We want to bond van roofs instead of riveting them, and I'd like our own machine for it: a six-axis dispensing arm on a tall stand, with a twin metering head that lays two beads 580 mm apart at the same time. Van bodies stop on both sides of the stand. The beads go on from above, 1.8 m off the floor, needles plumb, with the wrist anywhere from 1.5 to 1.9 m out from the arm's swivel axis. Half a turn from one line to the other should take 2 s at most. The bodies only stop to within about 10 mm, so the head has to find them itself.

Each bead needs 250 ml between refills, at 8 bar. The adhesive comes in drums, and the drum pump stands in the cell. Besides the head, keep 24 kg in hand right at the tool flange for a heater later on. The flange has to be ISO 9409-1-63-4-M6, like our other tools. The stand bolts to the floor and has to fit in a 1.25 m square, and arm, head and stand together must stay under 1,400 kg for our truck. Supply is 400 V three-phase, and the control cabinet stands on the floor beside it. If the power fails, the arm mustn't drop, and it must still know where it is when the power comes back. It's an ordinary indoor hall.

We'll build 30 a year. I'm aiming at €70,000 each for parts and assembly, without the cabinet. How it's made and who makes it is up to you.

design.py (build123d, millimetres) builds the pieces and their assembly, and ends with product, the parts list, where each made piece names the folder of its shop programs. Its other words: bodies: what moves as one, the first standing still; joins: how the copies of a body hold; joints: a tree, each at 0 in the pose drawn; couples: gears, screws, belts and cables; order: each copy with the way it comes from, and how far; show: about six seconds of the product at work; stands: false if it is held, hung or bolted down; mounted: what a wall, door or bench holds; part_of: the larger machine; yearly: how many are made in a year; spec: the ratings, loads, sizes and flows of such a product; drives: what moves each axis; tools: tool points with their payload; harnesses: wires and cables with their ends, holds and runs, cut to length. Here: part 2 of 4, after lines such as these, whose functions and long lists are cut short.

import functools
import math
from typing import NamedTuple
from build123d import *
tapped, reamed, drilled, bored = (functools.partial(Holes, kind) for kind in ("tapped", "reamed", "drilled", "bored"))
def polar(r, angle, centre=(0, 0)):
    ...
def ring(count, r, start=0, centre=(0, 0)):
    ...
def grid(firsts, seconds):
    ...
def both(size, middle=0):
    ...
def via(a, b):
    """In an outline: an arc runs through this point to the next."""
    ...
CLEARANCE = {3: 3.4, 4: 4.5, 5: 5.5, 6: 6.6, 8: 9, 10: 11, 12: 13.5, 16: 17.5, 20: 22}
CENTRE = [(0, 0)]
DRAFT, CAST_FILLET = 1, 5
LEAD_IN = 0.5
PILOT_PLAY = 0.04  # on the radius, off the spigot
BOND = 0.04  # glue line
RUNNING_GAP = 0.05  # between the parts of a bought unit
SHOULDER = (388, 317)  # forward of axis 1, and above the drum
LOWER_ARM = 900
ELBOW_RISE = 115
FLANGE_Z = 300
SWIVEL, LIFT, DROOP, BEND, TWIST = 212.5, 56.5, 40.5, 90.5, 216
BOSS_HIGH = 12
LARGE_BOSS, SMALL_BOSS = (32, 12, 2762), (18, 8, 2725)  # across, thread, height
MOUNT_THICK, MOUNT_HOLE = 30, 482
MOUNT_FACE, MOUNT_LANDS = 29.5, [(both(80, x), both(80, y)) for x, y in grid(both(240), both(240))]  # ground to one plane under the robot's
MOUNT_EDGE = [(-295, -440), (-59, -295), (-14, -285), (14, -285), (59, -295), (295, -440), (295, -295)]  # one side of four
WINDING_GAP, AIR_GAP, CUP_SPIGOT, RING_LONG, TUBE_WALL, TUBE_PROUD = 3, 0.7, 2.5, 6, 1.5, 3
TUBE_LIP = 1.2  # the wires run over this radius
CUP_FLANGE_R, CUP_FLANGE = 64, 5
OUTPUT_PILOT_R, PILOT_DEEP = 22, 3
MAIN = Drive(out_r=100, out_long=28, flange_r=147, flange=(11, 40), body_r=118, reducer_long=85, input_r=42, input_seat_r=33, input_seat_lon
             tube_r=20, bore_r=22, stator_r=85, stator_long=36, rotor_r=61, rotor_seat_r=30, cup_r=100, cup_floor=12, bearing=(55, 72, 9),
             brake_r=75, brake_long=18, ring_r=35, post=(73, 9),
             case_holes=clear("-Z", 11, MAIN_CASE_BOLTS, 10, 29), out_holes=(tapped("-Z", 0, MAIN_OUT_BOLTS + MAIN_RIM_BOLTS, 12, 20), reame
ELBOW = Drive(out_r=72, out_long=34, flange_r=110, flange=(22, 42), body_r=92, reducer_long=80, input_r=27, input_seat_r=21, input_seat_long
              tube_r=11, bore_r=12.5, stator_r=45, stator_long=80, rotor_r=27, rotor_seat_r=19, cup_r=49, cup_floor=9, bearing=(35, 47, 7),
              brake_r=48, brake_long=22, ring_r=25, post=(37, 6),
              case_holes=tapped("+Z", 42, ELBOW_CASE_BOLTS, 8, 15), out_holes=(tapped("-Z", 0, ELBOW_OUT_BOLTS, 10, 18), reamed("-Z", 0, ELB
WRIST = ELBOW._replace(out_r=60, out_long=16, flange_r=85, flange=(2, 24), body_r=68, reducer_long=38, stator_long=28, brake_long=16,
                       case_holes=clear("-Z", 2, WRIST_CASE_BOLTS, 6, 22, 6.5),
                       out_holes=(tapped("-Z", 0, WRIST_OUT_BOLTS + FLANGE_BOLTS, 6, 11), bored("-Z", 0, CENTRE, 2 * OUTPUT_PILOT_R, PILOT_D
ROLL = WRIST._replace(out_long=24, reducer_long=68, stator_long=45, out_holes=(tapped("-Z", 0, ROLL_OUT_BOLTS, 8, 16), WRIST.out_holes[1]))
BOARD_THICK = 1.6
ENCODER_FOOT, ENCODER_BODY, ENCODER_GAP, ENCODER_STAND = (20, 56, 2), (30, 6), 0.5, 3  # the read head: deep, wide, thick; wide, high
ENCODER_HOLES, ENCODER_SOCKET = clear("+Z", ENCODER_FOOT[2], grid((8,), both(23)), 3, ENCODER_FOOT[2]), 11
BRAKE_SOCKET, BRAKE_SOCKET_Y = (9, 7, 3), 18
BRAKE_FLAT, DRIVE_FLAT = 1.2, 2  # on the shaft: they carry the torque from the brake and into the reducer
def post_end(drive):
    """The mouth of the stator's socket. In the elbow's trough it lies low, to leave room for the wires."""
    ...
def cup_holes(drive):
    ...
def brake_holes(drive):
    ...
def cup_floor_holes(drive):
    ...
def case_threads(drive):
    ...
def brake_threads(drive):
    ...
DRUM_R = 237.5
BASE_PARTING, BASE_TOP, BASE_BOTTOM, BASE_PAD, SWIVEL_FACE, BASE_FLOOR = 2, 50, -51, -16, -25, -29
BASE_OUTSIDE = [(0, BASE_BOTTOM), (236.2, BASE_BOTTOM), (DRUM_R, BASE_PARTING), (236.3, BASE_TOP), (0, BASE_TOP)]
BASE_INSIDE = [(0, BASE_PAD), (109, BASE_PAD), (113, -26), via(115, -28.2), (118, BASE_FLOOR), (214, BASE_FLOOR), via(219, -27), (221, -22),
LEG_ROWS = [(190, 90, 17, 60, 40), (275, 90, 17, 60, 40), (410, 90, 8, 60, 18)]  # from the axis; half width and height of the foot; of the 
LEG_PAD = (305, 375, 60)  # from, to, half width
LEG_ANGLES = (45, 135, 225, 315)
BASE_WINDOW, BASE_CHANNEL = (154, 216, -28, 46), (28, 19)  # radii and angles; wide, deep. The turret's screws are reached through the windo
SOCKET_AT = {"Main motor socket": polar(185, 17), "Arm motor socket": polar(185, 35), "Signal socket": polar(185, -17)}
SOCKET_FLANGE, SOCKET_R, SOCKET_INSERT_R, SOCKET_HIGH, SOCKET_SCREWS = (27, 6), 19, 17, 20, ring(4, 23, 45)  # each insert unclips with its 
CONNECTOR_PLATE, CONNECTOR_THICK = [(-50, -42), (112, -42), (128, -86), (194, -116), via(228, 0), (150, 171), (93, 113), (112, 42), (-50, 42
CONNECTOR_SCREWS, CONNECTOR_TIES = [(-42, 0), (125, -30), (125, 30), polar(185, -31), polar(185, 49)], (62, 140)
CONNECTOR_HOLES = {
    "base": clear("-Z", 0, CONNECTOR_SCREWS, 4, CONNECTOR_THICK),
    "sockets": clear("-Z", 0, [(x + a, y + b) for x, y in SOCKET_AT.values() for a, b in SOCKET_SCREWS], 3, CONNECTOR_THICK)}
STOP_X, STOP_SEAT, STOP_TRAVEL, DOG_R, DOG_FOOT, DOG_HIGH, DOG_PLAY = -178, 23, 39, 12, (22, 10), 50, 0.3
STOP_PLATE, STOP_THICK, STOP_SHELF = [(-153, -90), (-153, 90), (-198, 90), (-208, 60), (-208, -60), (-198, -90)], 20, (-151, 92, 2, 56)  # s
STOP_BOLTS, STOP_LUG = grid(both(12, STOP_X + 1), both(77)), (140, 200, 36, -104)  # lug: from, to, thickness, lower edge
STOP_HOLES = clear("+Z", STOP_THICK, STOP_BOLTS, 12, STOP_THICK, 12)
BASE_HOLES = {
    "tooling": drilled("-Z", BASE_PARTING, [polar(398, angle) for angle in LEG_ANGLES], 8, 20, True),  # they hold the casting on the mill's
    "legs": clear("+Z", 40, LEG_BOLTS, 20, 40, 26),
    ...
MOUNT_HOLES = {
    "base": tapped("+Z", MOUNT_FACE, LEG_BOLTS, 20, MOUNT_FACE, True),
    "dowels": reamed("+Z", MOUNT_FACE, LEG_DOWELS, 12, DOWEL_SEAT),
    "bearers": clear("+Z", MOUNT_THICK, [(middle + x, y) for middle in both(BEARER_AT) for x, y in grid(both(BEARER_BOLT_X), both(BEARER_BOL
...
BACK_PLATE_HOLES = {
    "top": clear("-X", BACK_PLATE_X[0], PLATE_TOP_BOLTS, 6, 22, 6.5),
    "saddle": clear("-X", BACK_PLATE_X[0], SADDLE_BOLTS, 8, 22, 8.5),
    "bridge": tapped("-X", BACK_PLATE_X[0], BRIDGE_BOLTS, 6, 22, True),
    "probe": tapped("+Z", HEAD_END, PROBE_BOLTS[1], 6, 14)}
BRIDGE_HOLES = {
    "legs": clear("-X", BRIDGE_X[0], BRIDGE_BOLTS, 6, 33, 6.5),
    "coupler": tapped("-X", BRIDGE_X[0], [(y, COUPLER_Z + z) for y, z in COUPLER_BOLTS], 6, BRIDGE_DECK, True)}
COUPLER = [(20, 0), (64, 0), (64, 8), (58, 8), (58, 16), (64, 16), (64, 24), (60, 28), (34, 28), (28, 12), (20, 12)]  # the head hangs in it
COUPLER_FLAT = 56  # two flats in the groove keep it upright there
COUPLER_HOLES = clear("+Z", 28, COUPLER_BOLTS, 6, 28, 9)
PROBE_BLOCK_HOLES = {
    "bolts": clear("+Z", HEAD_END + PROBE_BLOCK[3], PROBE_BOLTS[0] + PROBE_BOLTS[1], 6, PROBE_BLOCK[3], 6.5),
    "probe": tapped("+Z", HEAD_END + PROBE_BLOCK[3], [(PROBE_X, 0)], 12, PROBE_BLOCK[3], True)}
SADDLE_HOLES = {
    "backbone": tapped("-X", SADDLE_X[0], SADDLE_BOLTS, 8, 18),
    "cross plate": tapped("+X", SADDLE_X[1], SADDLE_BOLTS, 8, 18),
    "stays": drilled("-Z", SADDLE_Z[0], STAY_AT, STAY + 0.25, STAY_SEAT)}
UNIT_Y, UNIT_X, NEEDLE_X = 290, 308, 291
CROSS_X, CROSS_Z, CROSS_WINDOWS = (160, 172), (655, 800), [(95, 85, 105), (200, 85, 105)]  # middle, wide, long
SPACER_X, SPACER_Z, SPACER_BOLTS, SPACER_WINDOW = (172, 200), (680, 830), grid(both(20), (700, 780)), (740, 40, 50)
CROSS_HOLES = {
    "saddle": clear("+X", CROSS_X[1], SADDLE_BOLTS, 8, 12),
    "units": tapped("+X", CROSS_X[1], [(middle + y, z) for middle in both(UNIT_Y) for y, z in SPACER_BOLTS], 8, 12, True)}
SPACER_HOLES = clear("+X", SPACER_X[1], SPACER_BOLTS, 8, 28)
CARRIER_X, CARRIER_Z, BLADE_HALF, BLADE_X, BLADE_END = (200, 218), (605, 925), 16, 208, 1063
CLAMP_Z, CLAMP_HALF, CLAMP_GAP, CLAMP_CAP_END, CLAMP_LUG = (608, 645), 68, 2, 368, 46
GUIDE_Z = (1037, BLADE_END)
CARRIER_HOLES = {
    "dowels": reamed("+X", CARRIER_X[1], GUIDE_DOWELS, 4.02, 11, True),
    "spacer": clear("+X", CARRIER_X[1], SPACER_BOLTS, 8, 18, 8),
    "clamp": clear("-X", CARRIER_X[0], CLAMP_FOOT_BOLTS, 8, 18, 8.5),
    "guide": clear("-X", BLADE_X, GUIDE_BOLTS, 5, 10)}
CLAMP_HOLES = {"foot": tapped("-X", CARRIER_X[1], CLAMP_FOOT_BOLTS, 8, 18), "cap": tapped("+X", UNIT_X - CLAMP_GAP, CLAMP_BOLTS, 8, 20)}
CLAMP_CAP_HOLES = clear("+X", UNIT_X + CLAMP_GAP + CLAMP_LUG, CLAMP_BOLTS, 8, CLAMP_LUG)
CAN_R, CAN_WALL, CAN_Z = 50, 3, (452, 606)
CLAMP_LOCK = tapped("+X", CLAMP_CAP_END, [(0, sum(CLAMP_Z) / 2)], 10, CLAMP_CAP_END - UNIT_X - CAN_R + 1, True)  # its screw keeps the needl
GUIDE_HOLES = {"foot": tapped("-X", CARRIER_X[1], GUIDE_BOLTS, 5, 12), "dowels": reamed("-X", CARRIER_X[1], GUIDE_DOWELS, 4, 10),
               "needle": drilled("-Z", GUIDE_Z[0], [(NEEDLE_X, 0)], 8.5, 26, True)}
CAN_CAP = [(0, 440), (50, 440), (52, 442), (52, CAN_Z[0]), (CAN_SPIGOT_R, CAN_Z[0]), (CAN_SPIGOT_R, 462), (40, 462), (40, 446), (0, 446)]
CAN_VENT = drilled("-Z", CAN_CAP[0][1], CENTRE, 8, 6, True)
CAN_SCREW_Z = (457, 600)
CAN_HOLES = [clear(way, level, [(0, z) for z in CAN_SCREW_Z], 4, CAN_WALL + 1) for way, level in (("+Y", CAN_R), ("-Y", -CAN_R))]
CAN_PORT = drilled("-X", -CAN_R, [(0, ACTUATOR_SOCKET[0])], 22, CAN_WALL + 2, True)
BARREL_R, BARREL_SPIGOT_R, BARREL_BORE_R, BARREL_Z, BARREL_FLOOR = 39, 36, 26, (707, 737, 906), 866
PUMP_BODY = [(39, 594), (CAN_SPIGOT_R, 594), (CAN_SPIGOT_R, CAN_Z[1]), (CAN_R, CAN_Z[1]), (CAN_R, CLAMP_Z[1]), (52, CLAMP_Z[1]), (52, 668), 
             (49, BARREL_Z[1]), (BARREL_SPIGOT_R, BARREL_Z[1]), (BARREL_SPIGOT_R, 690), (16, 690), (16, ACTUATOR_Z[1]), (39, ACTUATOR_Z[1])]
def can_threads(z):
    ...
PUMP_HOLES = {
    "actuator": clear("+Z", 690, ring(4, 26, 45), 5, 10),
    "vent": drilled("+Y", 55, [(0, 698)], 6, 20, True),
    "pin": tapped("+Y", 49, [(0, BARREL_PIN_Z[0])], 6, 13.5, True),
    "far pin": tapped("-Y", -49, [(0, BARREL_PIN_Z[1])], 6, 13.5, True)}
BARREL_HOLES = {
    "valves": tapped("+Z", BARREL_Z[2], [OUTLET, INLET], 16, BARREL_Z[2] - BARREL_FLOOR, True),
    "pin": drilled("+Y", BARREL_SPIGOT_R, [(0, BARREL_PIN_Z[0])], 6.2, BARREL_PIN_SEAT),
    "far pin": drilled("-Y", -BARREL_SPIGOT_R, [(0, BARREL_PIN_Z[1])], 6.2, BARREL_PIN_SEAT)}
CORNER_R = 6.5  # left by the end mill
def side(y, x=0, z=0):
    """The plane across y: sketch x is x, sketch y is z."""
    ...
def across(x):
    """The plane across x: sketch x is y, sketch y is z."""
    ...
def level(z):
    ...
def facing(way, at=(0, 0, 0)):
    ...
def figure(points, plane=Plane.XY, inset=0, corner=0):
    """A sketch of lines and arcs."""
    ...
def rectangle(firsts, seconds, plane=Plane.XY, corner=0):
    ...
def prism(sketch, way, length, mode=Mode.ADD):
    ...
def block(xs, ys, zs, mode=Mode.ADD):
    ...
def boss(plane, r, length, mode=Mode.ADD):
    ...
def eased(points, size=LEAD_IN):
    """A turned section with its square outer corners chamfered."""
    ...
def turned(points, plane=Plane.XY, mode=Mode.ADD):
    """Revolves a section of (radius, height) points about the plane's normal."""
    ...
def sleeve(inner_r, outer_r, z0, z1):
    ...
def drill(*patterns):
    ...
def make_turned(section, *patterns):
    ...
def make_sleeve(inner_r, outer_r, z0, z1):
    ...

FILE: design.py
def boss_thread(size):
    return tapped("+Z", BOSS_HIGH, CENTRE, size[1], BOSS_HIGH, True)


def make_large_boss():
    return make_turned(sleeve(0, LARGE_BOSS[0] / 2, 0, BOSS_HIGH), boss_thread(LARGE_BOSS))


def make_small_boss():
    return make_turned(sleeve(0, SMALL_BOSS[0] / 2, 0, BOSS_HIGH), boss_thread(SMALL_BOSS))


def mounting_plate_blank():
    with BuildPart() as plate:
        prism(figure([polar(y, angle + 90, polar(x, angle)) for angle in (0, 90, 180, 270) for x, y in MOUNT_EDGE]), "+Z", MOUNT_THICK)
        Hole(MOUNT_HOLE / 2)
    return plate.part


def make_mounting_plate():
    with BuildPart() as plate:
        add(mounting_plate_blank())
        for xs, ys in MOUNT_LANDS:
            block(xs, ys, (MOUNT_FACE, MOUNT_THICK), Mode.SUBTRACT)
        drill(*MOUNT_HOLES.values())
    return plate.part


# ---------------------------------------------------------------- drive cartridges

def make_reducer_case(drive):
    d, gap, spigot = drive, RUNNING_GAP, drive.stator_r - PILOT_PLAY
    with BuildPart() as case:
        turned(eased([(d.out_r + gap, d.flange[0]), (d.flange_r, d.flange[0]), (d.flange_r, d.flange[1]), (d.body_r - PILOT_PLAY, d.flange[1]),
                      (d.body_r - PILOT_PLAY, d.reducer_long), (spigot, d.reducer_long), (spigot, d.reducer_long + CUP_SPIGOT), (spigot - 3, d.reducer_long + CUP_SPIGOT),
                      (spigot - 3, d.reducer_long), (d.input_r + gap, d.reducer_long), (d.input_r + gap, d.out_long + gap), (d.out_r + gap, d.out_long + gap)]))
        drill(*case_threads(d))
    return case.part


def make_reducer_output(drive):
    return make_turned(sleeve(drive.tube_r + BOND, drive.out_r - PILOT_PLAY, 0, drive.out_long), *drive.out_holes)


def make_reducer_input(drive):
    d, front, seat = drive, drive.out_long + RUNNING_GAP, drive.reducer_long - drive.input_seat_long
    with BuildPart() as entry:
        turned(eased([(d.bore_r, front), (d.input_r, front), (d.input_r, d.reducer_long), (d.input_seat_r, d.reducer_long), (d.input_seat_r, seat), (d.bore_r, seat)]))
        block((d.input_seat_r - DRIVE_FLAT + BOND, d.input_seat_r + 1), both(13), (seat, d.reducer_long - LEAD_IN))
    return entry.part


def brake_seat_r(drive):
    return drive.bearing[0] / 2 - 1


def ring_seat_r(drive):
    return drive.bearing[0] / 2 - 2.5


def shaft_section(drive):
    d = drive
    steps = [(d.input_seat_r - BOND, d.stator[0]), (d.rotor_seat_r - BOND, d.cup_end - d.bearing[2]), (d.bearing[0] / 2 + 0.005, d.cup_end),
             (brake_seat_r(d) - BOND, d.brake_end + 1), (ring_seat_r(d) - BOND, d.shaft_end)]
    section, z = [(d.bore_r, d.shaft_end), (d.bore_r, d.reducer_long - d.input_seat_long)], d.reducer_long - d.input_seat_long
    for r, end in steps:
        section, z = section + [(r, z), (r, end)], end
    return eased(section, 0.4)


def make_rotor_shaft(drive):
    with BuildPart() as shaft:
        turned(shaft_section(drive))
        block((brake_seat_r(drive) - BRAKE_FLAT, drive.brake_r), both(drive.brake_r), (drive.cup_end, drive.shaft_end), Mode.SUBTRACT)
        block((drive.input_seat_r - DRIVE_FLAT, drive.brake_r), both(drive.brake_r), (0, drive.reducer_long), Mode.SUBTRACT)
    return shaft.part


def make_motor_cup(drive):
    d, floor, seat_r = drive, drive.cup_end - drive.cup_floor, drive.bearing[1] / 2
    foot = [(d.cup_r, d.reducer_long)] if d is MAIN else [(CUP_FLANGE_R, d.reducer_long), (CUP_FLANGE_R, d.reducer_long + CUP_FLANGE), (d.cup_r, d.reducer_long + CUP_FLANGE)]
    with BuildPart() as cup:
        turned(eased([(d.stator_r, d.reducer_long), *foot, (d.cup_r, d.cup_end), (seat_r, d.cup_end), (seat_r, d.cup_end - d.bearing[2]), (seat_r - 1.5, d.cup_end - d.bearing[2]),
                      (seat_r - 1.5, floor), (d.stator_r - 1, floor), (d.stator_r - 1, d.stator[1]), (d.stator_r, d.stator[1])]))
        drill(cup_holes(d), *cup_floor_holes(d))
    return cup.part


def make_cable_tube(drive):
    r, bore, end = drive.tube_r, drive.tube_r - TUBE_WALL, drive.shaft_end + TUBE_PROUD
    with BuildPart() as tube:
        turned(sleeve(bore, r, PILOT_DEEP, end))
        fillet(tube.edges().filter_by(GeomType.CIRCLE).group_by(SortBy.RADIUS)[0], TUBE_LIP)
    return tube.part


def make_main_shaft():
    return make_rotor_shaft(MAIN)


def make_elbow_shaft():
    return make_rotor_shaft(ELBOW)


def make_roll_shaft():
    return make_rotor_shaft(ROLL)


def make_wrist_shaft():
    return make_rotor_shaft(WRIST)


def make_main_motor_cup():
    return make_motor_cup(MAIN)


def make_elbow_motor_cup():
    return make_motor_cup(ELBOW)


def make_roll_motor_cup():
    return make_motor_cup(ROLL)


def make_wrist_motor_cup():
    return make_motor_cup(WRIST)


def make_main_cable_tube():
    return make_cable_tube(MAIN)


def make_elbow_cable_tube():
    return make_cable_tube(ELBOW)


def make_roll_cable_tube():
    return make_cable_tube(ROLL)


def make_wrist_cable_tube():
    return make_cable_tube(WRIST)


def make_stator(drive):
    with BuildPart() as stator:
        turned(eased(sleeve(drive.rotor_r + AIR_GAP, drive.stator_r - BOND, *drive.stator), 0.3))
        boss(facing("+Z", (-drive.post[0], 0, drive.stator[1])), drive.post[1], post_end(drive) - drive.stator[1])
    return stator.part


def make_rotor(drive):
    return make_turned(sleeve(drive.rotor_seat_r, drive.rotor_r, *drive.stator))


def make_brake_field(drive):
    d, hub_r, disc_r = drive, drive.bearing[0] / 2 + 1.5, drive.brake_r - 16
    with BuildPart() as field:
        turned([(d.bearing[1] / 2 - 1.5, d.cup_end), (d.brake_r, d.cup_end), (d.brake_r, d.brake_end), (hub_r + 1, d.brake_end), (hub_r + 1, d.cup_end + 6.2),
                (disc_r + 1, d.cup_end + 6.2), (disc_r + 1, d.cup_end + 2.8), (d.bearing[1] / 2 - 1.5, d.cup_end + 2.8)])
        block((-d.brake_r, d.post[1] + 1 - d.post[0]), both(d.post[1] + 3), (d.cup_end, d.brake_end), Mode.SUBTRACT)
        block(both(BRAKE_SOCKET[0] / 2, -d.ring_r - 8), both(BRAKE_SOCKET[1] / 2, BRAKE_SOCKET_Y), (d.brake_end, d.brake_end + BRAKE_SOCKET[2]))
        for x, y in brake_threads(d)[0].points:
            boss(facing("+Z", (x, y, d.brake_end)), 3, ENCODER_STAND)
        drill(brake_holes(d), *brake_threads(d))
    return field.part


def make_brake_disc(drive):
    d, hub_r, disc_r = drive, drive.bearing[0] / 2 + 1.5, min(drive.brake_r - 16, drive.post[0] - drive.post[1] - 2)
    end = d.shaft_end - RING_LONG
    with BuildPart() as disc:
        turned([(brake_seat_r(d), d.cup_end), (hub_r, d.cup_end), (hub_r, d.cup_end + 3), (disc_r, d.cup_end + 3), (disc_r, d.cup_end + 6), (hub_r, d.cup_end + 6),
                (hub_r, end), (brake_seat_r(d), end)])
        block((brake_seat_r(d) - BRAKE_FLAT + BOND, brake_seat_r(d) + LEAD_IN), both(8), (d.cup_end, end))
    return disc.part


def ring_threads(drive):
    return [tapped(way, drive.ring_r, [(0, RING_LONG / 2)], 3, drive.ring_r - ring_seat_r(drive) + 0.2, True) for way in ("+X", "+Y")]


def make_encoder_ring(drive):
    return make_turned(sleeve(ring_seat_r(drive), drive.ring_r, 0, RING_LONG), *ring_threads(drive))


def ball_track(bearing, gap=0):
    """Where a bearing's two rings part."""
    bore, outside, width = bearing
    r = (bore + outside) / 4 - gap
    return [(r, 0), (r, 0.25 * width), (r + 0.15 * width, 0.5 * width), (r, 0.75 * width), (r, width)]


def make_inner_ring(bearing):
    bore, _, width = bearing
    return make_turned([(bore / 2, width), (bore / 2, 0), *ball_track(bearing, RUNNING_GAP)])


def make_outer_ring(bearing):
    _, outside, width = bearing
    return make_turned([(outside / 2, width), (outside / 2, 0), *ball_track(bearing)])


def make_encoder_head():
    deep, wide, thick = ENCODER_FOOT
    with BuildPart() as head:
        prism(rectangle((0, deep), both(wide / 2), corner=4), "+Z", thick)
        prism(rectangle((0, deep), both(ENCODER_BODY[0] / 2)), "+Z", ENCODER_BODY[1])
        drill(ENCODER_HOLES)
    return head.part


def battery_outline():
    half, (wide, deep) = BATTERY_BOARD / 2, BATTERY_NOTCH
    return [(-half, -half), (-wide / 2, -half), (-wide / 2, deep - half - 2), (2 - wide / 2, deep - half), (wide / 2 - 2, deep - half), (wide / 2, deep - half - 2), (wide / 2, -half),
            (half, -half), (half, half), (-half, half)]


def make_battery_board():
    with BuildPart() as board:
        prism(figure(battery_outline()), "+Z", BOARD_THICK)
        drill(BATTERY_HOLES, drilled("+Z", BOARD_THICK, grid(both(CELL_PEGS[0] / 2), (CELL_Y,)), CELL_PEGS[1], BOARD_THICK, True))
    return board.part


# ---------------------------------------------------------------- castings; stock is the metal that the foundry leaves on machined faces

def raised(section, height, stock):
    """The section with its points at that height moved by stock."""
    return [(p[0], p[1] + stock, *p[2:]) if p[1] == height else p for p in section]


def base_casting(stock=0):
    with BuildPart() as leg:
        loft([figure([(-foot, BASE_PARTING), (foot, BASE_PARTING), (foot - 0.5, hem), (crown, top), (-crown, top), (0.5 - foot, hem)], across(x)) for x, foot, hem, crown, top in LEG_ROWS], ruled=True)
        extrude(rectangle(LEG_PAD[:2], both(LEG_PAD[2]), level(BASE_PARTING), 10), -BASE_PARTING - stock, taper=3)
    edge, half, underside, arch = STOP_SHELF
    with BuildPart() as room:
        turned(raised(BASE_INSIDE, BASE_TOP, stock))
        shelf = [(half, BASE_BOTTOM), (half, STOP_SEAT + 2), (-half, STOP_SEAT + 2), (-half, BASE_BOTTOM), (-arch, BASE_BOTTOM), (-arch, underside - 20), via(0, underside),
                 (arch, underside - 20), (arch, BASE_BOTTOM)]
        prism(figure(shelf, across(edge)), "-X", DRUM_R, Mode.SUBTRACT)
    with BuildPart() as base:
        turned(raised(BASE_OUTSIDE, BASE_TOP, stock))
        with PolarLocations(0, len(LEG_ANGLES), LEG_ANGLES[0]):
            add(leg.part)
        add(room.part, mode=Mode.SUBTRACT)
    return base.part


def base_window(z):
    inner, outer, start, end = BASE_WINDOW
    return figure([polar(inner, start), polar(outer, start), via(outer, 0), polar(outer, end), polar(inner, end), via(inner, 0), polar(inner, start)], level(z), corner=14)


def base_channel(z):
    return rectangle((0, sum(BASE_WINDOW[:2]) / 2), both(BASE_CHANNEL[0] / 2), level(z), 11)


def make_base():
    with BuildPart() as base:
        add(base_casting())
        prism(base_window(BASE_BOTTOM), "+Z", -BASE_BOTTOM, Mode.SUBTRACT)
        prism(base_channel(BASE_BOTTOM), "+Z", BASE_CHANNEL[1], Mode.SUBTRACT)
        prism(stop_seat(STOP_SEAT), "+Z", STOP_THICK, Mode.SUBTRACT)
        prism(dog_way(DOG_FOOT[0] + 1, STOP_SEAT), "-Z", DOG_FOOT[1] + DOG_PLAY, Mode.SUBTRACT)
        drill(*BASE_HOLES.values())
    return base.part


def make_connector_plate():
    with BuildPart() as plate:
        with BuildSketch():
            add(figure(CONNECTOR_PLATE, corner=5))
            with Locations(*SOCKET_AT.values()):
                Circle(SOCKET_R + 0.2, mode=Mode.SUBTRACT)
            with Locations(*grid(CONNECTOR_TIES, both(6))):
                SlotOverall(9, 3, mode=Mode.SUBTRACT)
        extrude(amount=CONNECTOR_THICK)
        drill(*CONNECTOR_HOLES.values())
    return plate.part


def stop_seat(z):
    return figure(STOP_PLATE, level(z), -3, 11)


def dog_way(r, z):
    with BuildSketch(level(z)) as slot:
        with Locations((STOP_X, 0)):
            SlotCenterToCenter(2 * STOP_TRAVEL - 0.5, 2 * r + 0.5, rotation=90)
    return slot.sketch


def make_stop_plate():
    with BuildPart() as plate:
        prism(figure(STOP_PLATE, corner=8), "+Z", STOP_THICK)
        prism(dog_way(DOG_R, 0), "+Z", STOP_THICK, Mode.SUBTRACT)
        drill(STOP_HOLES)
    return plate.part


def make_stop_dog():
    r, thick = DOG_FOOT
    return make_turned([(0, 0), (r, 0), (r, thick), (DOG_R, thick), (DOG_R, DOG_HIGH), (0, DOG_HIGH)])


def drum_casting(stock=0):
    with BuildPart() as rib:
        extrude(rectangle(DRUM_RIB[:2], both(DRUM_RIB[2] / 2 + 1), level(DRUM_ROOF)), DRUM_RIB[3] - DRUM_ROOF, taper=DRAFT)
    with BuildPart() as pad:
        extrude(rectangle(DRUM_PAD[:2], both(DRUM_PAD[2]), level(DRUM_ROOF)), DRUM_PAD[3] - DRUM_ROOF, taper=3)
    with BuildPart() as lug:
        block(STOP_LUG[:2], both(STOP_LUG[2] / 2), (STOP_LUG[3], DRUM_RIB[3] + 5))
        block((STOP_LUG[1], DRUM_RIB[1] + 2), both(STOP_LUG[2] / 2), (DRUM_HEM + 2, DRUM_RIB[3] + 5))
    with BuildPart() as drum:
        turned([(0, stock), (220 - stock, stock)] * bool(stock) + raised(DRUM_SECTION, DRUM_SKIRT, -stock)[bool(stock):])
        with PolarLocations(0, DRUM_RIBS, 180 / DRUM_RIBS):
            add(rib.part)
        with PolarLocations(0, 2):
            add(pad.part)
        add(lug.part, rotation=(0, 0, -SWIVEL))
        prism(rectangle(both(CABLE_SLOT[0] / 2), both(CABLE_SLOT[1] / 2), level(DRUM_ROOF), CABLE_SLOT[2]), "+Z", stock - DRUM_ROOF, Mode.SUBTRACT)
        for x, y in DRUM_HOLES["tooling"].points:
            turned([(0, -TOOLING_WELL[1]), (TOOLING_WELL[0] - 2, -TOOLING_WELL[1]), (TOOLING_WELL[0], TOOLING_WELL[1]), (0, TOOLING_WELL[1])], facing("+Z", (x, y, 0)), Mode.SUBTRACT)
    return drum.part


def make_swivel_drum():
    with BuildPart() as drum:
        add(drum_casting())
        drill(*DRUM_HOLES.values())
    return drum.part


def turret_outline(foot):
    return TURRET_NECK + [(TURRET_FOOT, foot), (-TURRET_FOOT, foot), (-TURRET_FOOT, TURRET_BACK[1])]


def lean(height):
    return height * math.tan(math.radians(DRAFT))


def turret_outside(stock=0):
    edge = lean(TURRET_HALF)
    with BuildPart() as turret:
        extrude(figure(turret_outline(-stock - 1), side(0)), TURRET_HALF, both=True, taper=DRAFT)
        loft([figure(PANEL_OUTLINE, side(TURRET_HALF), edge + 1), figure(PANEL_OUTLINE, side(PANEL_Y), PANEL_BEVEL)], ruled=True)
        prism(figure([(-TURRET_FOOT, TURRET_CHAMFER - TURRET_HALF), (-TURRET_FOOT, -TURRET_HALF), (TURRET_CHAMFER - TURRET_FOOT, -TURRET_HALF)], level(-stock - 2)),
              "+Z", 2 * TURRET_BACK[1], Mode.SUBTRACT)
        for way, (x, z), r, foot, face in (("-Y", SHOULDER, REDUCER_BOSS[0], -TURRET_HALF, REDUCER_FACE), ("+Y", SHOULDER, CAP_BOSS[0], PANEL_Y, CAP_FACE), ("+Y", BOX_AT, BOX_FLANGE_R + 2, PANEL_Y, CAP_FACE)):
            high = abs(face - foot) + stock
            turned([(0, 0), (r, 0), (r - 3 * lean(high), high), (0, high)], facing(way, (x, foot, z)))
    return turret.part


def turret_room(stock=0):
    inside = TURRET_HALF - TURRET_WALL
    x, z = SHOULDER
    with BuildPart() as room:
        prism(figure(turret_outline(-2 * TURRET_WALL), side(-inside), TURRET_WALL), "+Y", 2 * inside)
        fillet(room.edges().group_by(Axis.Y)[0], CAST_FILLET)
        loft([figure(PANEL_OUTLINE, side(inside), TURRET_WALL + 1), figure(PANEL_OUTLINE, side(PANEL_Y - TURRET_WALL), PANEL_BEVEL + 6)], ruled=True)
        for ends in ((FOOT_BLOCK[0], 2 * TURRET_FOOT), (-2 * TURRET_FOOT, -FOOT_BLOCK[0])):
            block(ends, both(PANEL_Y), (-2 * TURRET_WALL, FOOT_BLOCK[1]), Mode.SUBTRACT)
        boss(facing("-Y", (x, REDUCER_BOSS[1], z)), REDUCER_BOSS[0], TURRET_HALF, Mode.SUBTRACT)
        boss(facing("+Y", (x, CAP_BOSS[1], z)), CAP_BOSS[0], TURRET_HALF, Mode.SUBTRACT)
        boss(facing("-Y", (x, 0, z)), MAIN.body_r - 4, stock - REDUCER_FACE)
        boss(facing("+Y", (x, 0, z)), CAP_OPENING, CAP_FACE + stock)
        notch = polar(CABLE_NOTCH[1], CABLE_NOTCH[0], SHOULDER)
        boss(facing("+Y", (notch[0], 0, notch[1])), CABLE_NOTCH[2], CAP_FACE + stock)
        reach, r, (y0, y1) = TOOLING_LUG
        for a, b in ring(4, reach, 0, SHOULDER):
            boss(facing("+Y", (a, y0, b)), r, y1 - y0, Mode.SUBTRACT)
        for xs, half, floor in ((HATCH_X, HATCH_HALF, HATCH_SEAT), HATCH_WAY):
            prism(rectangle(xs, both(half), level(floor), HATCH_CORNER), "+Z", TURRET_BACK[1] + 1 - floor)
        block(*HATCH_NOTCH[:2], (HATCH_NOTCH[2], TURRET_BACK[1] + 1))
    return room.part


def make_turret():
    with BuildPart() as turret:
        add(turret_outside())
        add(turret_room(), mode=Mode.SUBTRACT)
        split(bisect_by=Plane.XY)
        drill(*TURRET_HOLES.values())
    return turret.part


def make_turret_hatch():
    with BuildPart() as hatch:
        prism(rectangle((HATCH_X[0] + 1, HATCH_X[1] - 1), both(HATCH_HALF - 1), corner=HATCH_CORNER - 1), "+Z", HATCH_THICK)
        drill(HATCH_HOLES)
    return hatch.part


def make_shoulder_cap():
    with BuildPart() as cap:
        turned(eased(SHOULDER_CAP))
        drill(SHOULDER_CAP_HOLES, ROSETTE_DIMPLES)
        for x, y in ring(4, ROSETTE_REACH):
            boss(facing("-Z", (x, y, SHOULDER_CAP_HIGH)), ROSETTE_LOBE, ROSETTE_DEEP[1], Mode.SUBTRACT)
        boss(facing("-Z", (0, 0, SHOULDER_CAP_HIGH)), ROSETTE, ROSETTE_DEEP[0], Mode.SUBTRACT)
    return cap.part


def octagon(width, corner, z):
    half = width / 2
    return figure([polar(offset, angle + 90, polar(half, angle)) for angle in (0, 90, 180, 270) for offset in both(half - corner)], level(z))


def make_battery_box():
    neck = BOX_HIGH - BOX_CROWN_HIGH
    with BuildPart() as box:
        boss(Plane.XY, BOX_FLANGE_R, BOX_FLANGE)
        loft([octagon(BOX_SIDE, BOX_CORNER / 2, BOX_FLANGE), octagon(BOX_SIDE, BOX_CORNER / 2, neck - 6), octagon(BOX_CROWN, 2 * BOX_CORNER, neck),
              octagon(BOX_CROWN, 2 * BOX_CORNER, BOX_HIGH - 7), octagon(BOX_SIDE - 4, BOX_CORNER / 2, BOX_HIGH)], ruled=True)
        prism(octagon(BOX_SIDE - 2 * BOX_WALL, 1, 0), "+Z", BOX_HIGH - 2 * BOX_WALL, Mode.SUBTRACT)
        drill(BOX_HOLES)
    return box.part


def arm_section(x, front, back, wall):
    """The lower arm's D-section: flat toward the turret, half an ellipse outward."""
    skirt = max(ARM_SKIRT, wall + 4)
    with BuildSketch(Plane((x, ARM_FLAT, 0), x_dir=(0, 0, 1), z_dir=(1, 0, 0))) as sketch:
        with BuildLine():
            crown = EllipticalCenterArc(((front + back) / 2, skirt), (back - front) / 2 - wall - 0.4, ARM_THICK - skirt - wall, start_angle=0, arc_size=180)
            Polyline(crown @ 1, (front + wall, wall), (back - wall, wall), crown @ 0)
        make_face()
        if wall:
            fillet(sketch.vertices().group_by(Axis.Y)[0], CAST_FILLET / 2)
    return sketch.sketch


def arm_outside(stock=0):
    with BuildPart() as arm:
        loft([arm_section(*row, 0) for row in ARM_ROWS])
        for x, hub in ((0, SHOULDER_HUB), (LOWER_ARM, ELBOW_HUB)):
            near, far = ARM_FLAT - hub["face"] - stock, ARM_FLAT - hub["end"]
            rim = hub["r"] - lean(far)
            turned([(0, near), (hub["r"] + 2 * lean(near), near), (hub["r"], 0), (rim, far - hub["edge"]), (rim - hub["edge"] - stock, far + stock), (0, far + stock)], facing("-Y", (x, ARM_FLAT, 0)))
    return arm.part


def arm_room():
    with BuildPart() as room:
        loft([arm_section(*row, wall) for row, wall in zip(ARM_ROWS[1:], ARM_WALLS)])
        for x, hub in ((0, SHOULDER_HUB), (LOWER_ARM, ELBOW_HUB)):
            boss(facing("-Y", (x, ARM_FLAT, 0)), hub["r"] - 2, ARM_THICK, Mode.SUBTRACT)
            deep, r = hub["web"] - hub["end"] - HUB_LIP, hub["room"]
            turned([(0, 0), (r - 5, 0), (r, 5), (r, deep - 5), (r - 5, deep), (0, deep)], facing("-Y", (x, hub["web"], 0)))
        for x0, x1, z0, z1, y0, y1 in ARM_PASSAGES:
            prism(rectangle((y0, y1), (z0, z1), across(x0), 8), "+X", x1 - x0)
    return room.part


def make_lower_arm():
    with BuildPart() as arm:
        add(arm_outside())
        add(arm_room(), mode=Mode.SUBTRACT)
        drill(*ARM_HOLES.values())
    return arm.part


def hub_cap_section(hub):
    rise, r, spigot = HUB_CAP_CROWN - HUB_CAP_RIM, hub["cap"] - 3, hub["mouth"] - HUB_CAP_PLAY
    ball = (r * r + rise * rise) / (2 * rise)
    dome = [(r, HUB_CAP_RIM), via(r / 2, HUB_CAP_CROWN - ball + math.sqrt(ball * ball - r * r / 4)), (0, HUB_CAP_CROWN)]
    return [(0, 0), (spigot - HUB_CAP_WALL, 0), (spigot - HUB_CAP_WALL, -HUB_CAP_SPIGOT), (spigot, -HUB_CAP_SPIGOT), (spigot, 0), (hub["cap"] - PRY_GAP[0], 0),
            (hub["cap"] - PRY_GAP[0], PRY_GAP[1]), (hub["cap"], PRY_GAP[1]), (hub["cap"], HUB_CAP_RIM), *dome]


def make_hub_cap(hub):
    deep, z0, z1 = HUB_CAP_GROOVE
    with BuildPart() as cap:
        turned(eased(hub_cap_section(hub)))
        turned(sleeve(hub["mouth"] - deep, hub["cap"], z0, z1), mode=Mode.SUBTRACT)
    return cap.part


def make_shoulder_hub_cap():
    return make_hub_cap(SHOULDER_HUB)


def make_elbow_hub_cap():
    return make_hub_cap(ELBOW_HUB)


def box_section(x, size, inset=0, drafted=False):
    """The elbow's section: flat top and bottom, bulged sides. On the casting the flats fall away from the parting."""
    high, wide, bulge = size
    top = [(-wide, high), (wide, high)]
    if drafted:
        top = [(y, high + 1.5 - lean(abs(y - ELBOW_PARTING)) * 1.1) for y in (-wide, ELBOW_PARTING, wide)]
    outline = [*top, via(bulge, 0), *((y, -z) for y, z in reversed(top)), via(-bulge, 0), top[0]]
    return figure([(p[0], p[1] + ELBOW_RISE, *p[2:]) for p in outline], across(x), inset)


def elbow_nose(stock=0):
    with BuildPart() as nose:
        loft([box_section(BOX_END, BOX_SECTION, drafted=True), box_section(NOSE_END, NOSE_SECTION, drafted=True)], ruled=True)
        if stock:
            prism(box_section(NOSE_END, NOSE_SECTION, drafted=True), "+X", stock)
    return nose.part


def elbow_trough():
    with BuildPart() as trough:
        length = FLOOR_HALF - ELBOW_PARTING
        loft([rectangle(both(TROUGH_HALF - lean(run)), (lean(run) - TROUGH_DEEP, 5), side(ELBOW_PARTING + run)) for run in (0, length)], ruled=True)
        prism(figure(TROUGH_OUTSIDE, across(-TROUGH_HALF)), "+X", 2 * TROUGH_HALF, Mode.INTERSECT)
    return trough.part


def elbow_disc(stock=0):
    near, far = DISC[0] - stock - ELBOW_PARTING, DISC[1] - ELBOW_PARTING
    with BuildPart() as disc:
        turned([(0, near), (ELBOW.flange_r + lean(near), near), (ELBOW.flange_r, 0), (ELBOW.flange_r - lean(far), far), (0, far)], facing("+Y", (0, ELBOW_PARTING, 0)))
    return disc.part

def elbow_casting(stock=0):
    along = lambda x: [a + (b - a) * (x - BOX_END) / (NOSE_END - BOX_END) for a, b in zip(BOX_SECTION, NOSE_SECTION)]
    with BuildPart() as room:
        loft([box_section(x, along(x), ELBOW_WALL + 1) for x in (BOX_END, NOSE_END - NOSE_WALL)], ruled=True)
        for rib in NOSE_RIBS:
            prism(figure(rib), "+Z", 2 * ELBOW_RISE, Mode.SUBTRACT)
    with BuildPart() as housing:
        prism(box_section(FLOOR_END, BOX_SECTION, drafted=True), "+X", BOX_END - FLOOR_END)
        block((FLOOR_END, BOX_END), both(FLOOR_HALF), (-5, ELBOW_WALL), Mode.INTERSECT)
        add(elbow_nose(stock))
        add(elbow_trough())
        add(elbow_disc(stock))
        prism(figure(ELBOW_WEB, side(WEB_Y)), "+Y", WEB_FACE - WEB_Y)
        add(room.part, mode=Mode.SUBTRACT)
        prism(figure(OUTER_WEB, side(OUTER_WEB_Y[0])), "+Y", OUTER_WEB_Y[1] - OUTER_WEB_Y[0])
        block((TROUGH_ROOM, BOX_END + 14), (WEB_Y, OUTER_WEB_Y[1]), (5, FRONT_FLOOR))
        prism(figure(BULKHEAD, level(5)), "+Z", BULKHEAD_TOP - 5)
        prism(figure(TROUGH_INSIDE, across(-TROUGH_ROOM)), "+X", 2 * TROUGH_ROOM, Mode.SUBTRACT)
    return housing.part


def make_elbow_housing():
    with BuildPart() as housing:
        add(elbow_casting())
        drill(*ELBOW_HOLES.values())
    return housing.part


def make_motor_cover():
    end, top = BOX_END - COVER_GAP, ELBOW_WALL + COVER_BOSS_HIGH
    with BuildPart() as room:
        prism(box_section(COVER_WALL - BOX_END, BOX_SECTION, COVER_WALL), "+X", 2 * BOX_END)
        block((COVER_WALL - BOX_END, BOX_END), both(FLOOR_HALF + 2.5 * COVER_GAP), (0, ELBOW_WALL))
        prism(figure(COVER_RIB, across(end)), "-X", 3 * COVER_WALL, Mode.SUBTRACT)
        for x, y in COVER_SCREWS:
            gusset = [(-BOX_END, ELBOW_WALL), (x + COVER_BOSS, ELBOW_WALL), (x + COVER_BOSS, top), (-BOX_END, top + 30)]
            prism(figure(gusset, side(y - COVER_BOSS)), "+Y", 2 * COVER_BOSS, Mode.SUBTRACT)
        (x, y), = FRONT_COVER_SCREW
        top = BULKHEAD_TOP + COVER_BOSS_HIGH
        gusset = [(BOX_SECTION[2], BULKHEAD_TOP), (y - COVER_BOSS, BULKHEAD_TOP), (y - COVER_BOSS, top), (BOX_SECTION[2], top + 60)]
        prism(figure(gusset, across(x - COVER_BOSS)), "+X", 2 * COVER_BOSS, Mode.SUBTRACT)
    with BuildPart() as cover:
        prism(box_section(-BOX_END, BOX_SECTION), "+X", BOX_END + end)
        add(room.part, mode=Mode.SUBTRACT)
        boss(facing("-Y", (0, WEB_Y, 0)), ELBOW.flange_r + COVER_GAP, BOX_SECTION[2], Mode.SUBTRACT)
        drill(*COVER_INSERTS)
    return cover.part


def make_forearm_root():
    pilot, spigot, bore = OUTPUT_PILOT_R - PILOT_PLAY, SPIGOT_R - PILOT_PLAY, TUBE_BORE_R + 1
    return make_turned([(16, 0.5 - PILOT_DEEP), (pilot, 0.5 - PILOT_DEEP), (pilot, 0), (COLLAR_R, 0), (COLLAR_R, ROOT_LONG), (spigot, ROOT_LONG), (spigot, ROOT_LONG + PILOT_DEEP),
                        (bore, ROOT_LONG + PILOT_DEEP), (bore, ROOT_FLOOR), (16, ROOT_FLOOR)], *ROOT_HOLES.values())


def make_forearm_tube():
    rear, front, recess = TUBE_FLANGES[0], TUBE_LONG - TUBE_FLANGES[1], PILOT_DEEP + 1
    return make_turned([(SPIGOT_R, 0), (COLLAR_R, 0), (COLLAR_R, rear), (TUBE_R, rear), (TUBE_R, front), (COLLAR_R, front), (COLLAR_R, TUBE_LONG), (SPIGOT_R, TUBE_LONG),
                        (SPIGOT_R, TUBE_LONG - recess), (TUBE_BORE_R, TUBE_LONG - recess), (TUBE_BORE_R, recess), (SPIGOT_R, recess)], *TUBE_HOLES.values())


def fork_outside(stock=0):
    flange, spigot = FORK_FLANGE[1] - FORK_FLANGE[0], SPIGOT_R - PILOT_PLAY
    nose = [(0, -PILOT_DEEP - stock), (COLLAR_R, -PILOT_DEEP - stock)] if stock else [(0, -PILOT_DEEP), (spigot - LEAD_IN, -PILOT_DEEP), (spigot, LEAD_IN - PILOT_DEEP), (spigot, 0), (COLLAR_R, 0)]
    with BuildPart() as fork:
        extrude(figure(FORK_OUTLINE, side(0)), FORK_HALF + stock, both=True, taper=DRAFT)
        turned([*nose, (COLLAR_R, flange - 1), (NECK_R + 2, flange), (NECK_R, flange + 2), (NECK_R, 2 * flange), (0, 2 * flange)], facing("+X", (FORK_FLANGE[0], 0, 0)))
    return fork.part


def fork_casting(stock=0):
    x0, x1, high, shelf, shelf_y = MOTOR_BAY
    with BuildPart() as pocket:
        prism(figure(FORK_OUTLINE, side(POCKET_FLOOR), FORK_WALL), "+Y", FORK_HALF)
        fillet(pocket.edges().group_by(Axis.Y)[0], CAST_FILLET / 2)
    with BuildPart() as fork:
        add(fork_outside(stock))
        prism(rectangle((SLOT_END, 2 * CHEEK_R), both(SLOT_HALF), level(-2 * CHEEK_R), 6), "+Z", 4 * CHEEK_R, Mode.SUBTRACT)
        add(pocket.part, mode=Mode.SUBTRACT)
        mirror(pocket.part, Plane.XZ, mode=Mode.SUBTRACT)
        if stock:
            boss(facing("+Y", (0, POCKET_FLOOR, 0)), WRIST.flange_r + 0.25, stock)
        prism(rectangle((x0, x1), both(high), side(-2 * FORK_HALF), 4), "+Y", 4 * FORK_HALF, Mode.SUBTRACT)
        for sign in (-1, 1):
            prism(figure([(x, sign * z) for x, z in ((x0 - 2, shelf), (x1 + 2, shelf), (x1 + 2, high + 24), (x0 - 2, high + 13))], side(shelf_y)), "+Y", SERVO_Y[1] - shelf_y)
            if stock:
                prism(rectangle((x0 + 2, x1), (sign * shelf, sign * (high - 2)), side(SERVO_Y[1]), 6), "+Y", stock)
        boss(facing("+X", (FORK_FLANGE[0] - 20, 0, 0)), NECK_BORE_R, x0 + 21 - FORK_FLANGE[0], Mode.SUBTRACT)
    return fork.part


def make_fork():
    with BuildPart() as fork:
        add(fork_casting())
        drill(*FORK_HOLES.values())
    return fork.part


def wrist_cover_casting(stock=0):
    with BuildPart() as cover:
        for rows, mode in ((WRIST_COVER_OUTSIDE, Mode.ADD), (WRIST_COVER_INSIDE, Mode.SUBTRACT)):
            loft([figure(FORK_OUTLINE, level(z), inset) for inset, z in raised(rows, 0, -stock)], ruled=True, mode=mode)
    return cover.part


def make_wrist_cover():
    with BuildPart() as cover:
        add(wrist_cover_casting())
        drill(WRIST_COVER_HOLES)
    return cover.part


def tilt_outside(stock=0):
    root = TILT_OUTSIDE[1][1]
    with BuildPart() as housing:
        extrude(figure([(-TONGUE_R, 0), via(0, -TONGUE_R), (TONGUE_R, 0), (TONGUE_R, root), (-TONGUE_R, root)], side(0)), TONGUE_CAST, both=True, taper=DRAFT)
        for way, y in (("+Y", TONGUE_CAST), ("-Y", -TONGUE_CAST)):
            high = TONGUE_HALF - TONGUE_CAST + stock
            turned([(0, 0), (TONGUE_R - 1.5, 0), (TONGUE_R - 1.5 - 3 * lean(high), high), (0, high)], facing(way, (0, y, 0)))
        turned(TILT_OUTSIDE)
        if stock:
            boss(level(TILT_SEAM), WRIST_DRUM_R, stock)
    return housing.part


def tilt_room():
    with BuildPart() as room:
        turned(TILT_INSIDE)
        prism(rectangle(both(TONGUE_ROOM[0] / 2), both(TONGUE_ROOM[1] / 2), level(TONGUE_ROOM_Z), TONGUE_ROOM[2]), "+Z", TILT_SEAM - TONGUE_ROOM_Z)
    return room.part


def make_tilt_housing():
    with BuildPart() as housing:
        add(tilt_outside())
        add(tilt_room(), mode=Mode.SUBTRACT)
        drill(*TILT_HOLES.values())
    return housing.part


# ---------------------------------------------------------------- wrist

def make_trunnion():
    pilot, seat = TONGUE_BORE / 2 - PILOT_PLAY, TRUNNION_BEARING[0] / 2 + 0.007
    return make_turned([(TRUNNION_BORE_R, -PILOT_DEEP), (pilot, -PILOT_DEEP), (pilot, 0), (seat, 0), (seat, TRUNNION_SEAT), (TRUNNION_RIM_R, TRUNNION_SEAT), (TRUNNION_RIM_R, TRUNNION_LONG),
                        (TRUNNION_BORE_R + 8, TRUNNION_LONG), (TRUNNION_BORE_R, TRUNNION_LONG - 8)], TRUNNION_HOLES)


def make_twist_housing():
    pilot, shelf = TILT_PILOT_R - PILOT_PLAY, TWIST_SEAM - TWIST_FLANGE
    return make_turned([(TWIST_ROOM_R, TILT_SEAM - PILOT_DEEP), (pilot, TILT_SEAM - PILOT_DEEP), (pilot, TILT_SEAM), (WRIST_DRUM_R, TILT_SEAM), (WRIST_DRUM_R, TWIST_SEAM),
                        (WRIST.body_r, TWIST_SEAM), (WRIST.body_r, shelf), (TWIST_ROOM_R, shelf)], *TWIST_HOLES.values())


def make_end_cover():
    room, seal_r, seal_z = WRIST.flange_r + 1.5, LIP_SEAL[1] / 2, DRUM_END - LIP_SEAL[2]
    return make_turned([(room, TWIST_SEAM), (END_COVER_R - 1.5, TWIST_SEAM), (END_COVER_R - 1.5, END_COVER_STEP), (END_COVER_R, END_COVER_STEP), (END_COVER_R, DRUM_END), (seal_r, DRUM_END),
                        (seal_r, seal_z), (seal_r - 4, seal_z), (seal_r - 4, END_COVER_FLOOR), (room, END_COVER_FLOOR)], END_COVER_HOLES, END_COVER_ZERO)


def make_tool_flange():
    pilot, recess_r, floor = OUTPUT_PILOT_R - PILOT_PLAY, FLANGE_RECESS[0] / 2, FLANGE_Z - FLANGE_RECESS[1]
    return make_turned([(FLANGE_BORE_R, TWIST_FACE + 0.5 - PILOT_DEEP), (pilot, TWIST_FACE + 0.5 - PILOT_DEEP), (pilot, TWIST_FACE), (FLANGE_R, TWIST_FACE), (FLANGE_R, FLANGE_Z),
                        (recess_r, FLANGE_Z), (recess_r, floor), (FLANGE_BORE_R, floor)], *FLANGE_HOLES.values())


def make_lip_seal():
    return make_sleeve(LIP_SEAL[0] / 2, LIP_SEAL[1] / 2, DRUM_END - LIP_SEAL[2], DRUM_END)


def make_bend_reducer_case():
    r, gap = BEND_REDUCER, RUNNING_GAP
    return make_turned([(r["out_r"] + gap, r["nose"]), (WRIST.body_r - PILOT_PLAY, r["nose"]), (WRIST.body_r - PILOT_PLAY, r["flange"][0]), (WRIST.flange_r, r["flange"][0]),
                        (WRIST.flange_r, r["flange"][1]), (r["body_r"], r["flange"][1]), (r["body_r"], r["long"]), (15 + gap, r["long"]), (15 + gap, r["out_long"] + gap),
                        (r["out_r"] + gap, r["out_long"] + gap)], BEND_CASE_HOLES)


def make_bend_reducer_output():
    r, pilot = BEND_REDUCER, TONGUE_BORE / 2 - PILOT_PLAY
    return make_turned([(0, -PILOT_DEEP), (pilot, -PILOT_DEEP), (pilot, 0), (r["out_r"], 0), (r["out_r"], r["out_long"]), (0, r["out_long"])], BEND_OUT_HOLES)


def shaft_key(zs, play=0, mode=Mode.ADD):
    block((0, PULLEY_BORE / 2 + KEY[1] + 5 * play), both(KEY[0] / 2 + play), zs, mode)


def make_bend_reducer_input():
    r = BEND_REDUCER
    with BuildPart() as shaft:
        turned(eased([(0, r["out_long"] + RUNNING_GAP), (15, r["out_long"] + RUNNING_GAP), (15, r["long"] + 1.5), (PULLEY_BORE / 2, r["long"] + 1.5), (PULLEY_BORE / 2, r["shaft_end"]), (0, r["shaft_end"])]))
        shaft_key((r["long"] + 2.5, r["shaft_end"] - 1))
    return shaft.part


def make_servo_case():
    (rear, front), (wide, ends, high) = SERVO_Y, SERVO_SOCKETS
    with BuildPart() as case:
        prism(octagon(SERVO_SIDE, 3, rear), "+Z", front - rear)
        boss(level(front), SERVO_PILOT / 2, PILOT_DEEP)
        block(both(wide / 2), (SERVO_SIDE / 2, SERVO_SIDE / 2 + high), ends)
        boss(level(rear + 20), 10 + RUNNING_GAP, front - rear, Mode.SUBTRACT)
        drill(tapped("+Z", front, SERVO_BOLTS, 5, 9))
    return case.part


def make_servo_shaft():
    rear, seat, end = SERVO_Y[0] + 20 + RUNNING_GAP, BELT_Y[0] - 1.5, BELT_Y[1] + 2
    with BuildPart() as shaft:
        turned(eased([(0, rear), (10, rear), (10, seat), (PULLEY_BORE / 2, seat), (PULLEY_BORE / 2, end), (0, end)]))
        shaft_key((seat + 1, end - 1))
    return shaft.part


def pulley_r(teeth):
    return teeth * BELT_PITCH / (2 * math.pi) - PITCH_LINE


def make_pulley(teeth):
    r, (z0, z1) = pulley_r(teeth), both((BELT_Y[1] - BELT_Y[0] + 1) / 2, sum(BELT_Y) / 2)
    with BuildPart() as pulley:
        with BuildSketch(level(z0)):
            Circle(r)
            with PolarLocations(r - 0.6, teeth):
                Circle(1.55, mode=Mode.SUBTRACT)
        extrude(amount=z1 - z0)
        for z in (z0 - PULLEY_FLANGE, z1) * (teeth == MOTOR_TEETH):  # the large pulley has no flanges, so the belt slides onto it
            boss(level(z), r + 2.5, PULLEY_FLANGE)
        boss(Plane.XY, PULLEY_BORE / 2 + BOND / 2, 2 * z1, Mode.SUBTRACT)
        shaft_key((0, 2 * z1), 0.02, Mode.SUBTRACT)
    return pulley.part


def make_belt():
    large, small = pulley_r(REDUCER_TEETH), pulley_r(MOTOR_TEETH)
    wrap = 90 + math.degrees(math.asin((large - small) / BELT_CENTRES))
    motor = (-BELT_CENTRES, 0)
    with BuildPart() as belt:
        for more, mode in ((BELT_BACK, Mode.ADD), (0.02, Mode.SUBTRACT)):
            a, b = large + more, small + more
            prism(figure([polar(a, -wrap), via(a, 0), polar(a, wrap), polar(b, wrap, motor), via(-BELT_CENTRES - b, 0), polar(b, -wrap, motor)], level(BELT_Y[0])), "+Z", BELT_Y[1] - BELT_Y[0], mode)
    return belt.part


def make_motor_plate():
    with BuildPart() as plate:
        with BuildSketch():
            RectangleRounded(*MOTOR_PLATE[:2], 5)
            Circle(SERVO_PILOT / 2 + 0.2, mode=Mode.SUBTRACT)
            with Locations(*SERVO_BOLTS):
                Circle(CLEARANCE[5] / 2, mode=Mode.SUBTRACT)
            with Locations(*PLATE_BOLTS):
                SlotCenterToCenter(PLATE_SLOT, CLEARANCE[5], mode=Mode.SUBTRACT)
        extrude(amount=MOTOR_PLATE[2])
    return plate.part


# ---------------------------------------------------------------- head

def window(plane, middle, size, way, length):
    prism(rectangle(both(size[0] / 2, middle[0]), both(size[1] / 2, middle[1]), plane, CORNER_R + 2), way, length, Mode.SUBTRACT)


def make_head_link():
    with BuildPart() as link:
        with BuildSketch(level(FLANGE_Z)) as outline:
            Circle(FLANGE_R)
            Polygon((0, -LINK_NECK), (BACKBONE_X[0] - 12, -LINK_NECK), (BACKBONE_X[0], -HEAD_HALF), (POST_X[1], -HEAD_HALF), (POST_X[1], HEAD_HALF),
                    (BACKBONE_X[0], HEAD_HALF), (BACKBONE_X[0] - 12, LINK_NECK), (0, LINK_NECK), align=None)
            fillet(outline.vertices().filter_by_position(Axis.X, 1, BACKBONE_X[0] - 1), 12)
        extrude(amount=LINK_END - FLANGE_Z)
        spigot = FLANGE_RECESS[0] / 2 - PILOT_PLAY
        turned([(0, 0), (spigot, 0), (spigot, LINK_SPIGOT - LEAD_IN), (spigot - LEAD_IN, LINK_SPIGOT), (0, LINK_SPIGOT)], facing("-Z", (0, 0, FLANGE_Z)))
        boss(level(FLANGE_Z - LINK_SPIGOT), LINK_WAY / 2, 2 * (LINK_END - FLANGE_Z), Mode.SUBTRACT)
        with BuildSketch(level(LINK_END)):
            with Locations((POST_MIDDLE / 2, 0)):
                SlotCenterToCenter(POST_MIDDLE, LINK_GROOVE[0])
        extrude(amount=-LINK_GROOVE[1], mode=Mode.SUBTRACT)
        drill(*LINK_HOLES.values())
    return link.part


def make_link_cap():
    return make_turned(LINK_CAP, LINK_CAP_HOLES)


def make_head_post():
    with BuildPart() as post:
        block(POST_X, both(HEAD_HALF), (LINK_END, POST_END))
        window(side(-HEAD_HALF), (POST_MIDDLE, POST_WINDOW[2]), POST_WINDOW, "+Y", 2 * HEAD_HALF)
        drill(*POST_HOLES.values())
    return post.part


def make_backbone():
    with BuildPart() as backbone:
        block(BACKBONE_X, both(HEAD_HALF), (LINK_END, HEAD_END))
        window(across(BACKBONE_X[0]), (0, HEAD_END), (PROBE_NOTCH[0], 2 * PROBE_NOTCH[1]), "+X", HEAD_HALF)
        drill(*BACKBONE_HOLES.values())
    return backbone.part


def make_back_plate():
    with BuildPart() as plate:
        block(BACK_PLATE_X, both(BACK_PLATE_HALF), (BACK_PLATE_TOP, HEAD_END))
        for z, *size in BACK_PLATE_WINDOWS:
            window(across(BACK_PLATE_X[0]), (0, z), size, "+X", HEAD_HALF)
        drill(*BACK_PLATE_HOLES.values())
    return plate.part


def make_coupler_bridge():
    with BuildPart() as bridge:
        block(BRIDGE_X, both(BRIDGE_HALF), BRIDGE_Z)
        block((BRIDGE_X[0] + BRIDGE_DECK, BRIDGE_X[1]), both(BRIDGE_HALF), (BRIDGE_Z[0] + BRIDGE_LEG, BRIDGE_Z[1] - BRIDGE_LEG), Mode.SUBTRACT)
        drill(*BRIDGE_HOLES.values())
    return bridge.part


def make_parking_coupler():
    with BuildPart() as coupler:
        turned(eased(COUPLER))
        for y in both(COUPLER_FLAT):
            block(both(COUPLER[3][0]), (y, math.copysign(COUPLER[3][0] + 1, y)), (COUPLER[3][1], COUPLER[4][1]), Mode.SUBTRACT)
        drill(COUPLER_HOLES)
    return coupler.part


def make_probe_block():
    x0, x1, half, thick = PROBE_BLOCK
    with BuildPart() as holder:
        prism(rectangle((x0, x1), both(half), level(HEAD_END), 4), "+Z", thick)
        drill(*PROBE_BLOCK_HOLES.values())
    return holder.part


def make_stay_rod():
    return make_sleeve(0, STAY / 2, POST_END - STAY_SEAT + 0.1, SADDLE_Z[0] + STAY_SEAT - 0.1)


def make_saddle():
    with BuildPart() as saddle:
        block(SADDLE_X, both(HEAD_HALF), SADDLE_Z)
        window(side(-HEAD_HALF), (sum(SADDLE_X) / 2, sum(SADDLE_Z) / 2), SADDLE_WINDOW, "+Y", 2 * HEAD_HALF)
        drill(*SADDLE_HOLES.values())
    return saddle.part


def make_cross_plate():
    with BuildPart() as plate:
        block(CROSS_X, both(UNIT_Y + HEAD_HALF), CROSS_Z)
        for middle, *size in CROSS_WINDOWS:
            for y in both(middle):
                window(across(CROSS_X[0]), (y, sum(CROSS_Z) / 2), size, "+X", HEAD_HALF)
        drill(*CROSS_HOLES.values())
    return plate.part


def make_unit_spacer():
    with BuildPart() as spacer:
        block(SPACER_X, both(HEAD_HALF), SPACER_Z)
        window(across(SPACER_X[0]), (0, SPACER_WINDOW[0]), SPACER_WINDOW[1:], "+X", HEAD_HALF)
        drill(SPACER_HOLES)
    return spacer.part


def make_carrier():
    edge = [(HEAD_HALF, CARRIER_Z[0]), (HEAD_HALF, CARRIER_Z[1] - 20), (BLADE_HALF, CARRIER_Z[1] - 3), (BLADE_HALF, BLADE_END)]
    with BuildPart() as carrier:
        with BuildSketch(across(CARRIER_X[0])) as outline:
            Polygon(*edge, *((-y, z) for y, z in reversed(edge)), align=None)
            fillet(outline.vertices().group_by(Axis.Y)[2], 12)
        extrude(amount=CARRIER_X[1] - CARRIER_X[0])
        block((CARRIER_X[0], BLADE_X), both(HEAD_HALF), (CARRIER_Z[1] + 5, BLADE_END), Mode.SUBTRACT)
        drill(*CARRIER_HOLES.values())
    return carrier.part


def make_clamp_block():
    edge = [(CARRIER_X[1], HEAD_HALF), (UNIT_X - CLAMP_LUG, CLAMP_HALF), (UNIT_X - CLAMP_GAP, CLAMP_HALF)]
    with BuildPart() as clamp:
        prism(figure(edge + [(x, -y) for x, y in reversed(edge)], level(CLAMP_Z[0])), "+Z", CLAMP_Z[1] - CLAMP_Z[0])
        boss(facing("+Z", (UNIT_X, 0, CLAMP_Z[0])), CAN_R, CLAMP_HALF, Mode.SUBTRACT)
        drill(*CLAMP_HOLES.values())
    return clamp.part


def make_clamp_cap():
    edge = [(UNIT_X + CLAMP_GAP, CLAMP_HALF), (CLAMP_CAP_HOLES.level, CLAMP_HALF), (CLAMP_CAP_HOLES.level, CAN_R - 4), (CLAMP_CAP_END, CAN_R / 2)]
    with BuildPart() as cap:
        with BuildSketch(level(CLAMP_Z[0])) as outline:
            Polygon(*((x, -y) for x, y in edge), *reversed(edge), align=None)
            fillet([v for v in outline.vertices() if abs(abs(v.Y) - edge[2][1]) < 0.1], 12)
            with Locations((UNIT_X, 0)):
                Circle(CAN_R, mode=Mode.SUBTRACT)
        extrude(amount=CLAMP_Z[1] - CLAMP_Z[0])
        drill(CLAMP_CAP_HOLES, CLAMP_LOCK)
    return cap.part


def make_needle_guide():
    with BuildPart() as guide:
        prism(figure([(CARRIER_X[1], -BLADE_HALF), (NEEDLE_X, -BLADE_HALF), via(NEEDLE_X + BLADE_HALF, 0), (NEEDLE_X, BLADE_HALF), (CARRIER_X[1], BLADE_HALF)], level(GUIDE_Z[0])),
              "+Z", GUIDE_Z[1] - GUIDE_Z[0])
        drill(*GUIDE_HOLES.values())
    return guide.part


def make_motor_can():
    with BuildPart() as can:
        turned(sleeve(CAN_R - CAN_WALL, CAN_R, *CAN_Z))
        drill(*CAN_HOLES, CAN_PORT)
    return can.part


def make_can_cap():
    return make_turned(CAN_CAP, CAN_VENT, *can_threads(CAN_SCREW_Z[0]))


def make_pump_body():
    return make_turned(PUMP_BODY, *PUMP_HOLES.values(), *can_threads(CAN_SCREW_Z[1]))


def make_barrel():
    top, shoulder, end = BARREL_Z
    spigot = BARREL_SPIGOT_R - PILOT_PLAY
    return make_turned([(BARREL_BORE_R + 1, top), (spigot, top), (spigot, shoulder), (BARREL_R, shoulder), (BARREL_R, end - 4), (BARREL_R - 4, end), (0, end), (0, BARREL_FLOOR),
                        (BARREL_BORE_R, BARREL_FLOOR), (BARREL_BORE_R, top + 3)], *BARREL_HOLES.values())
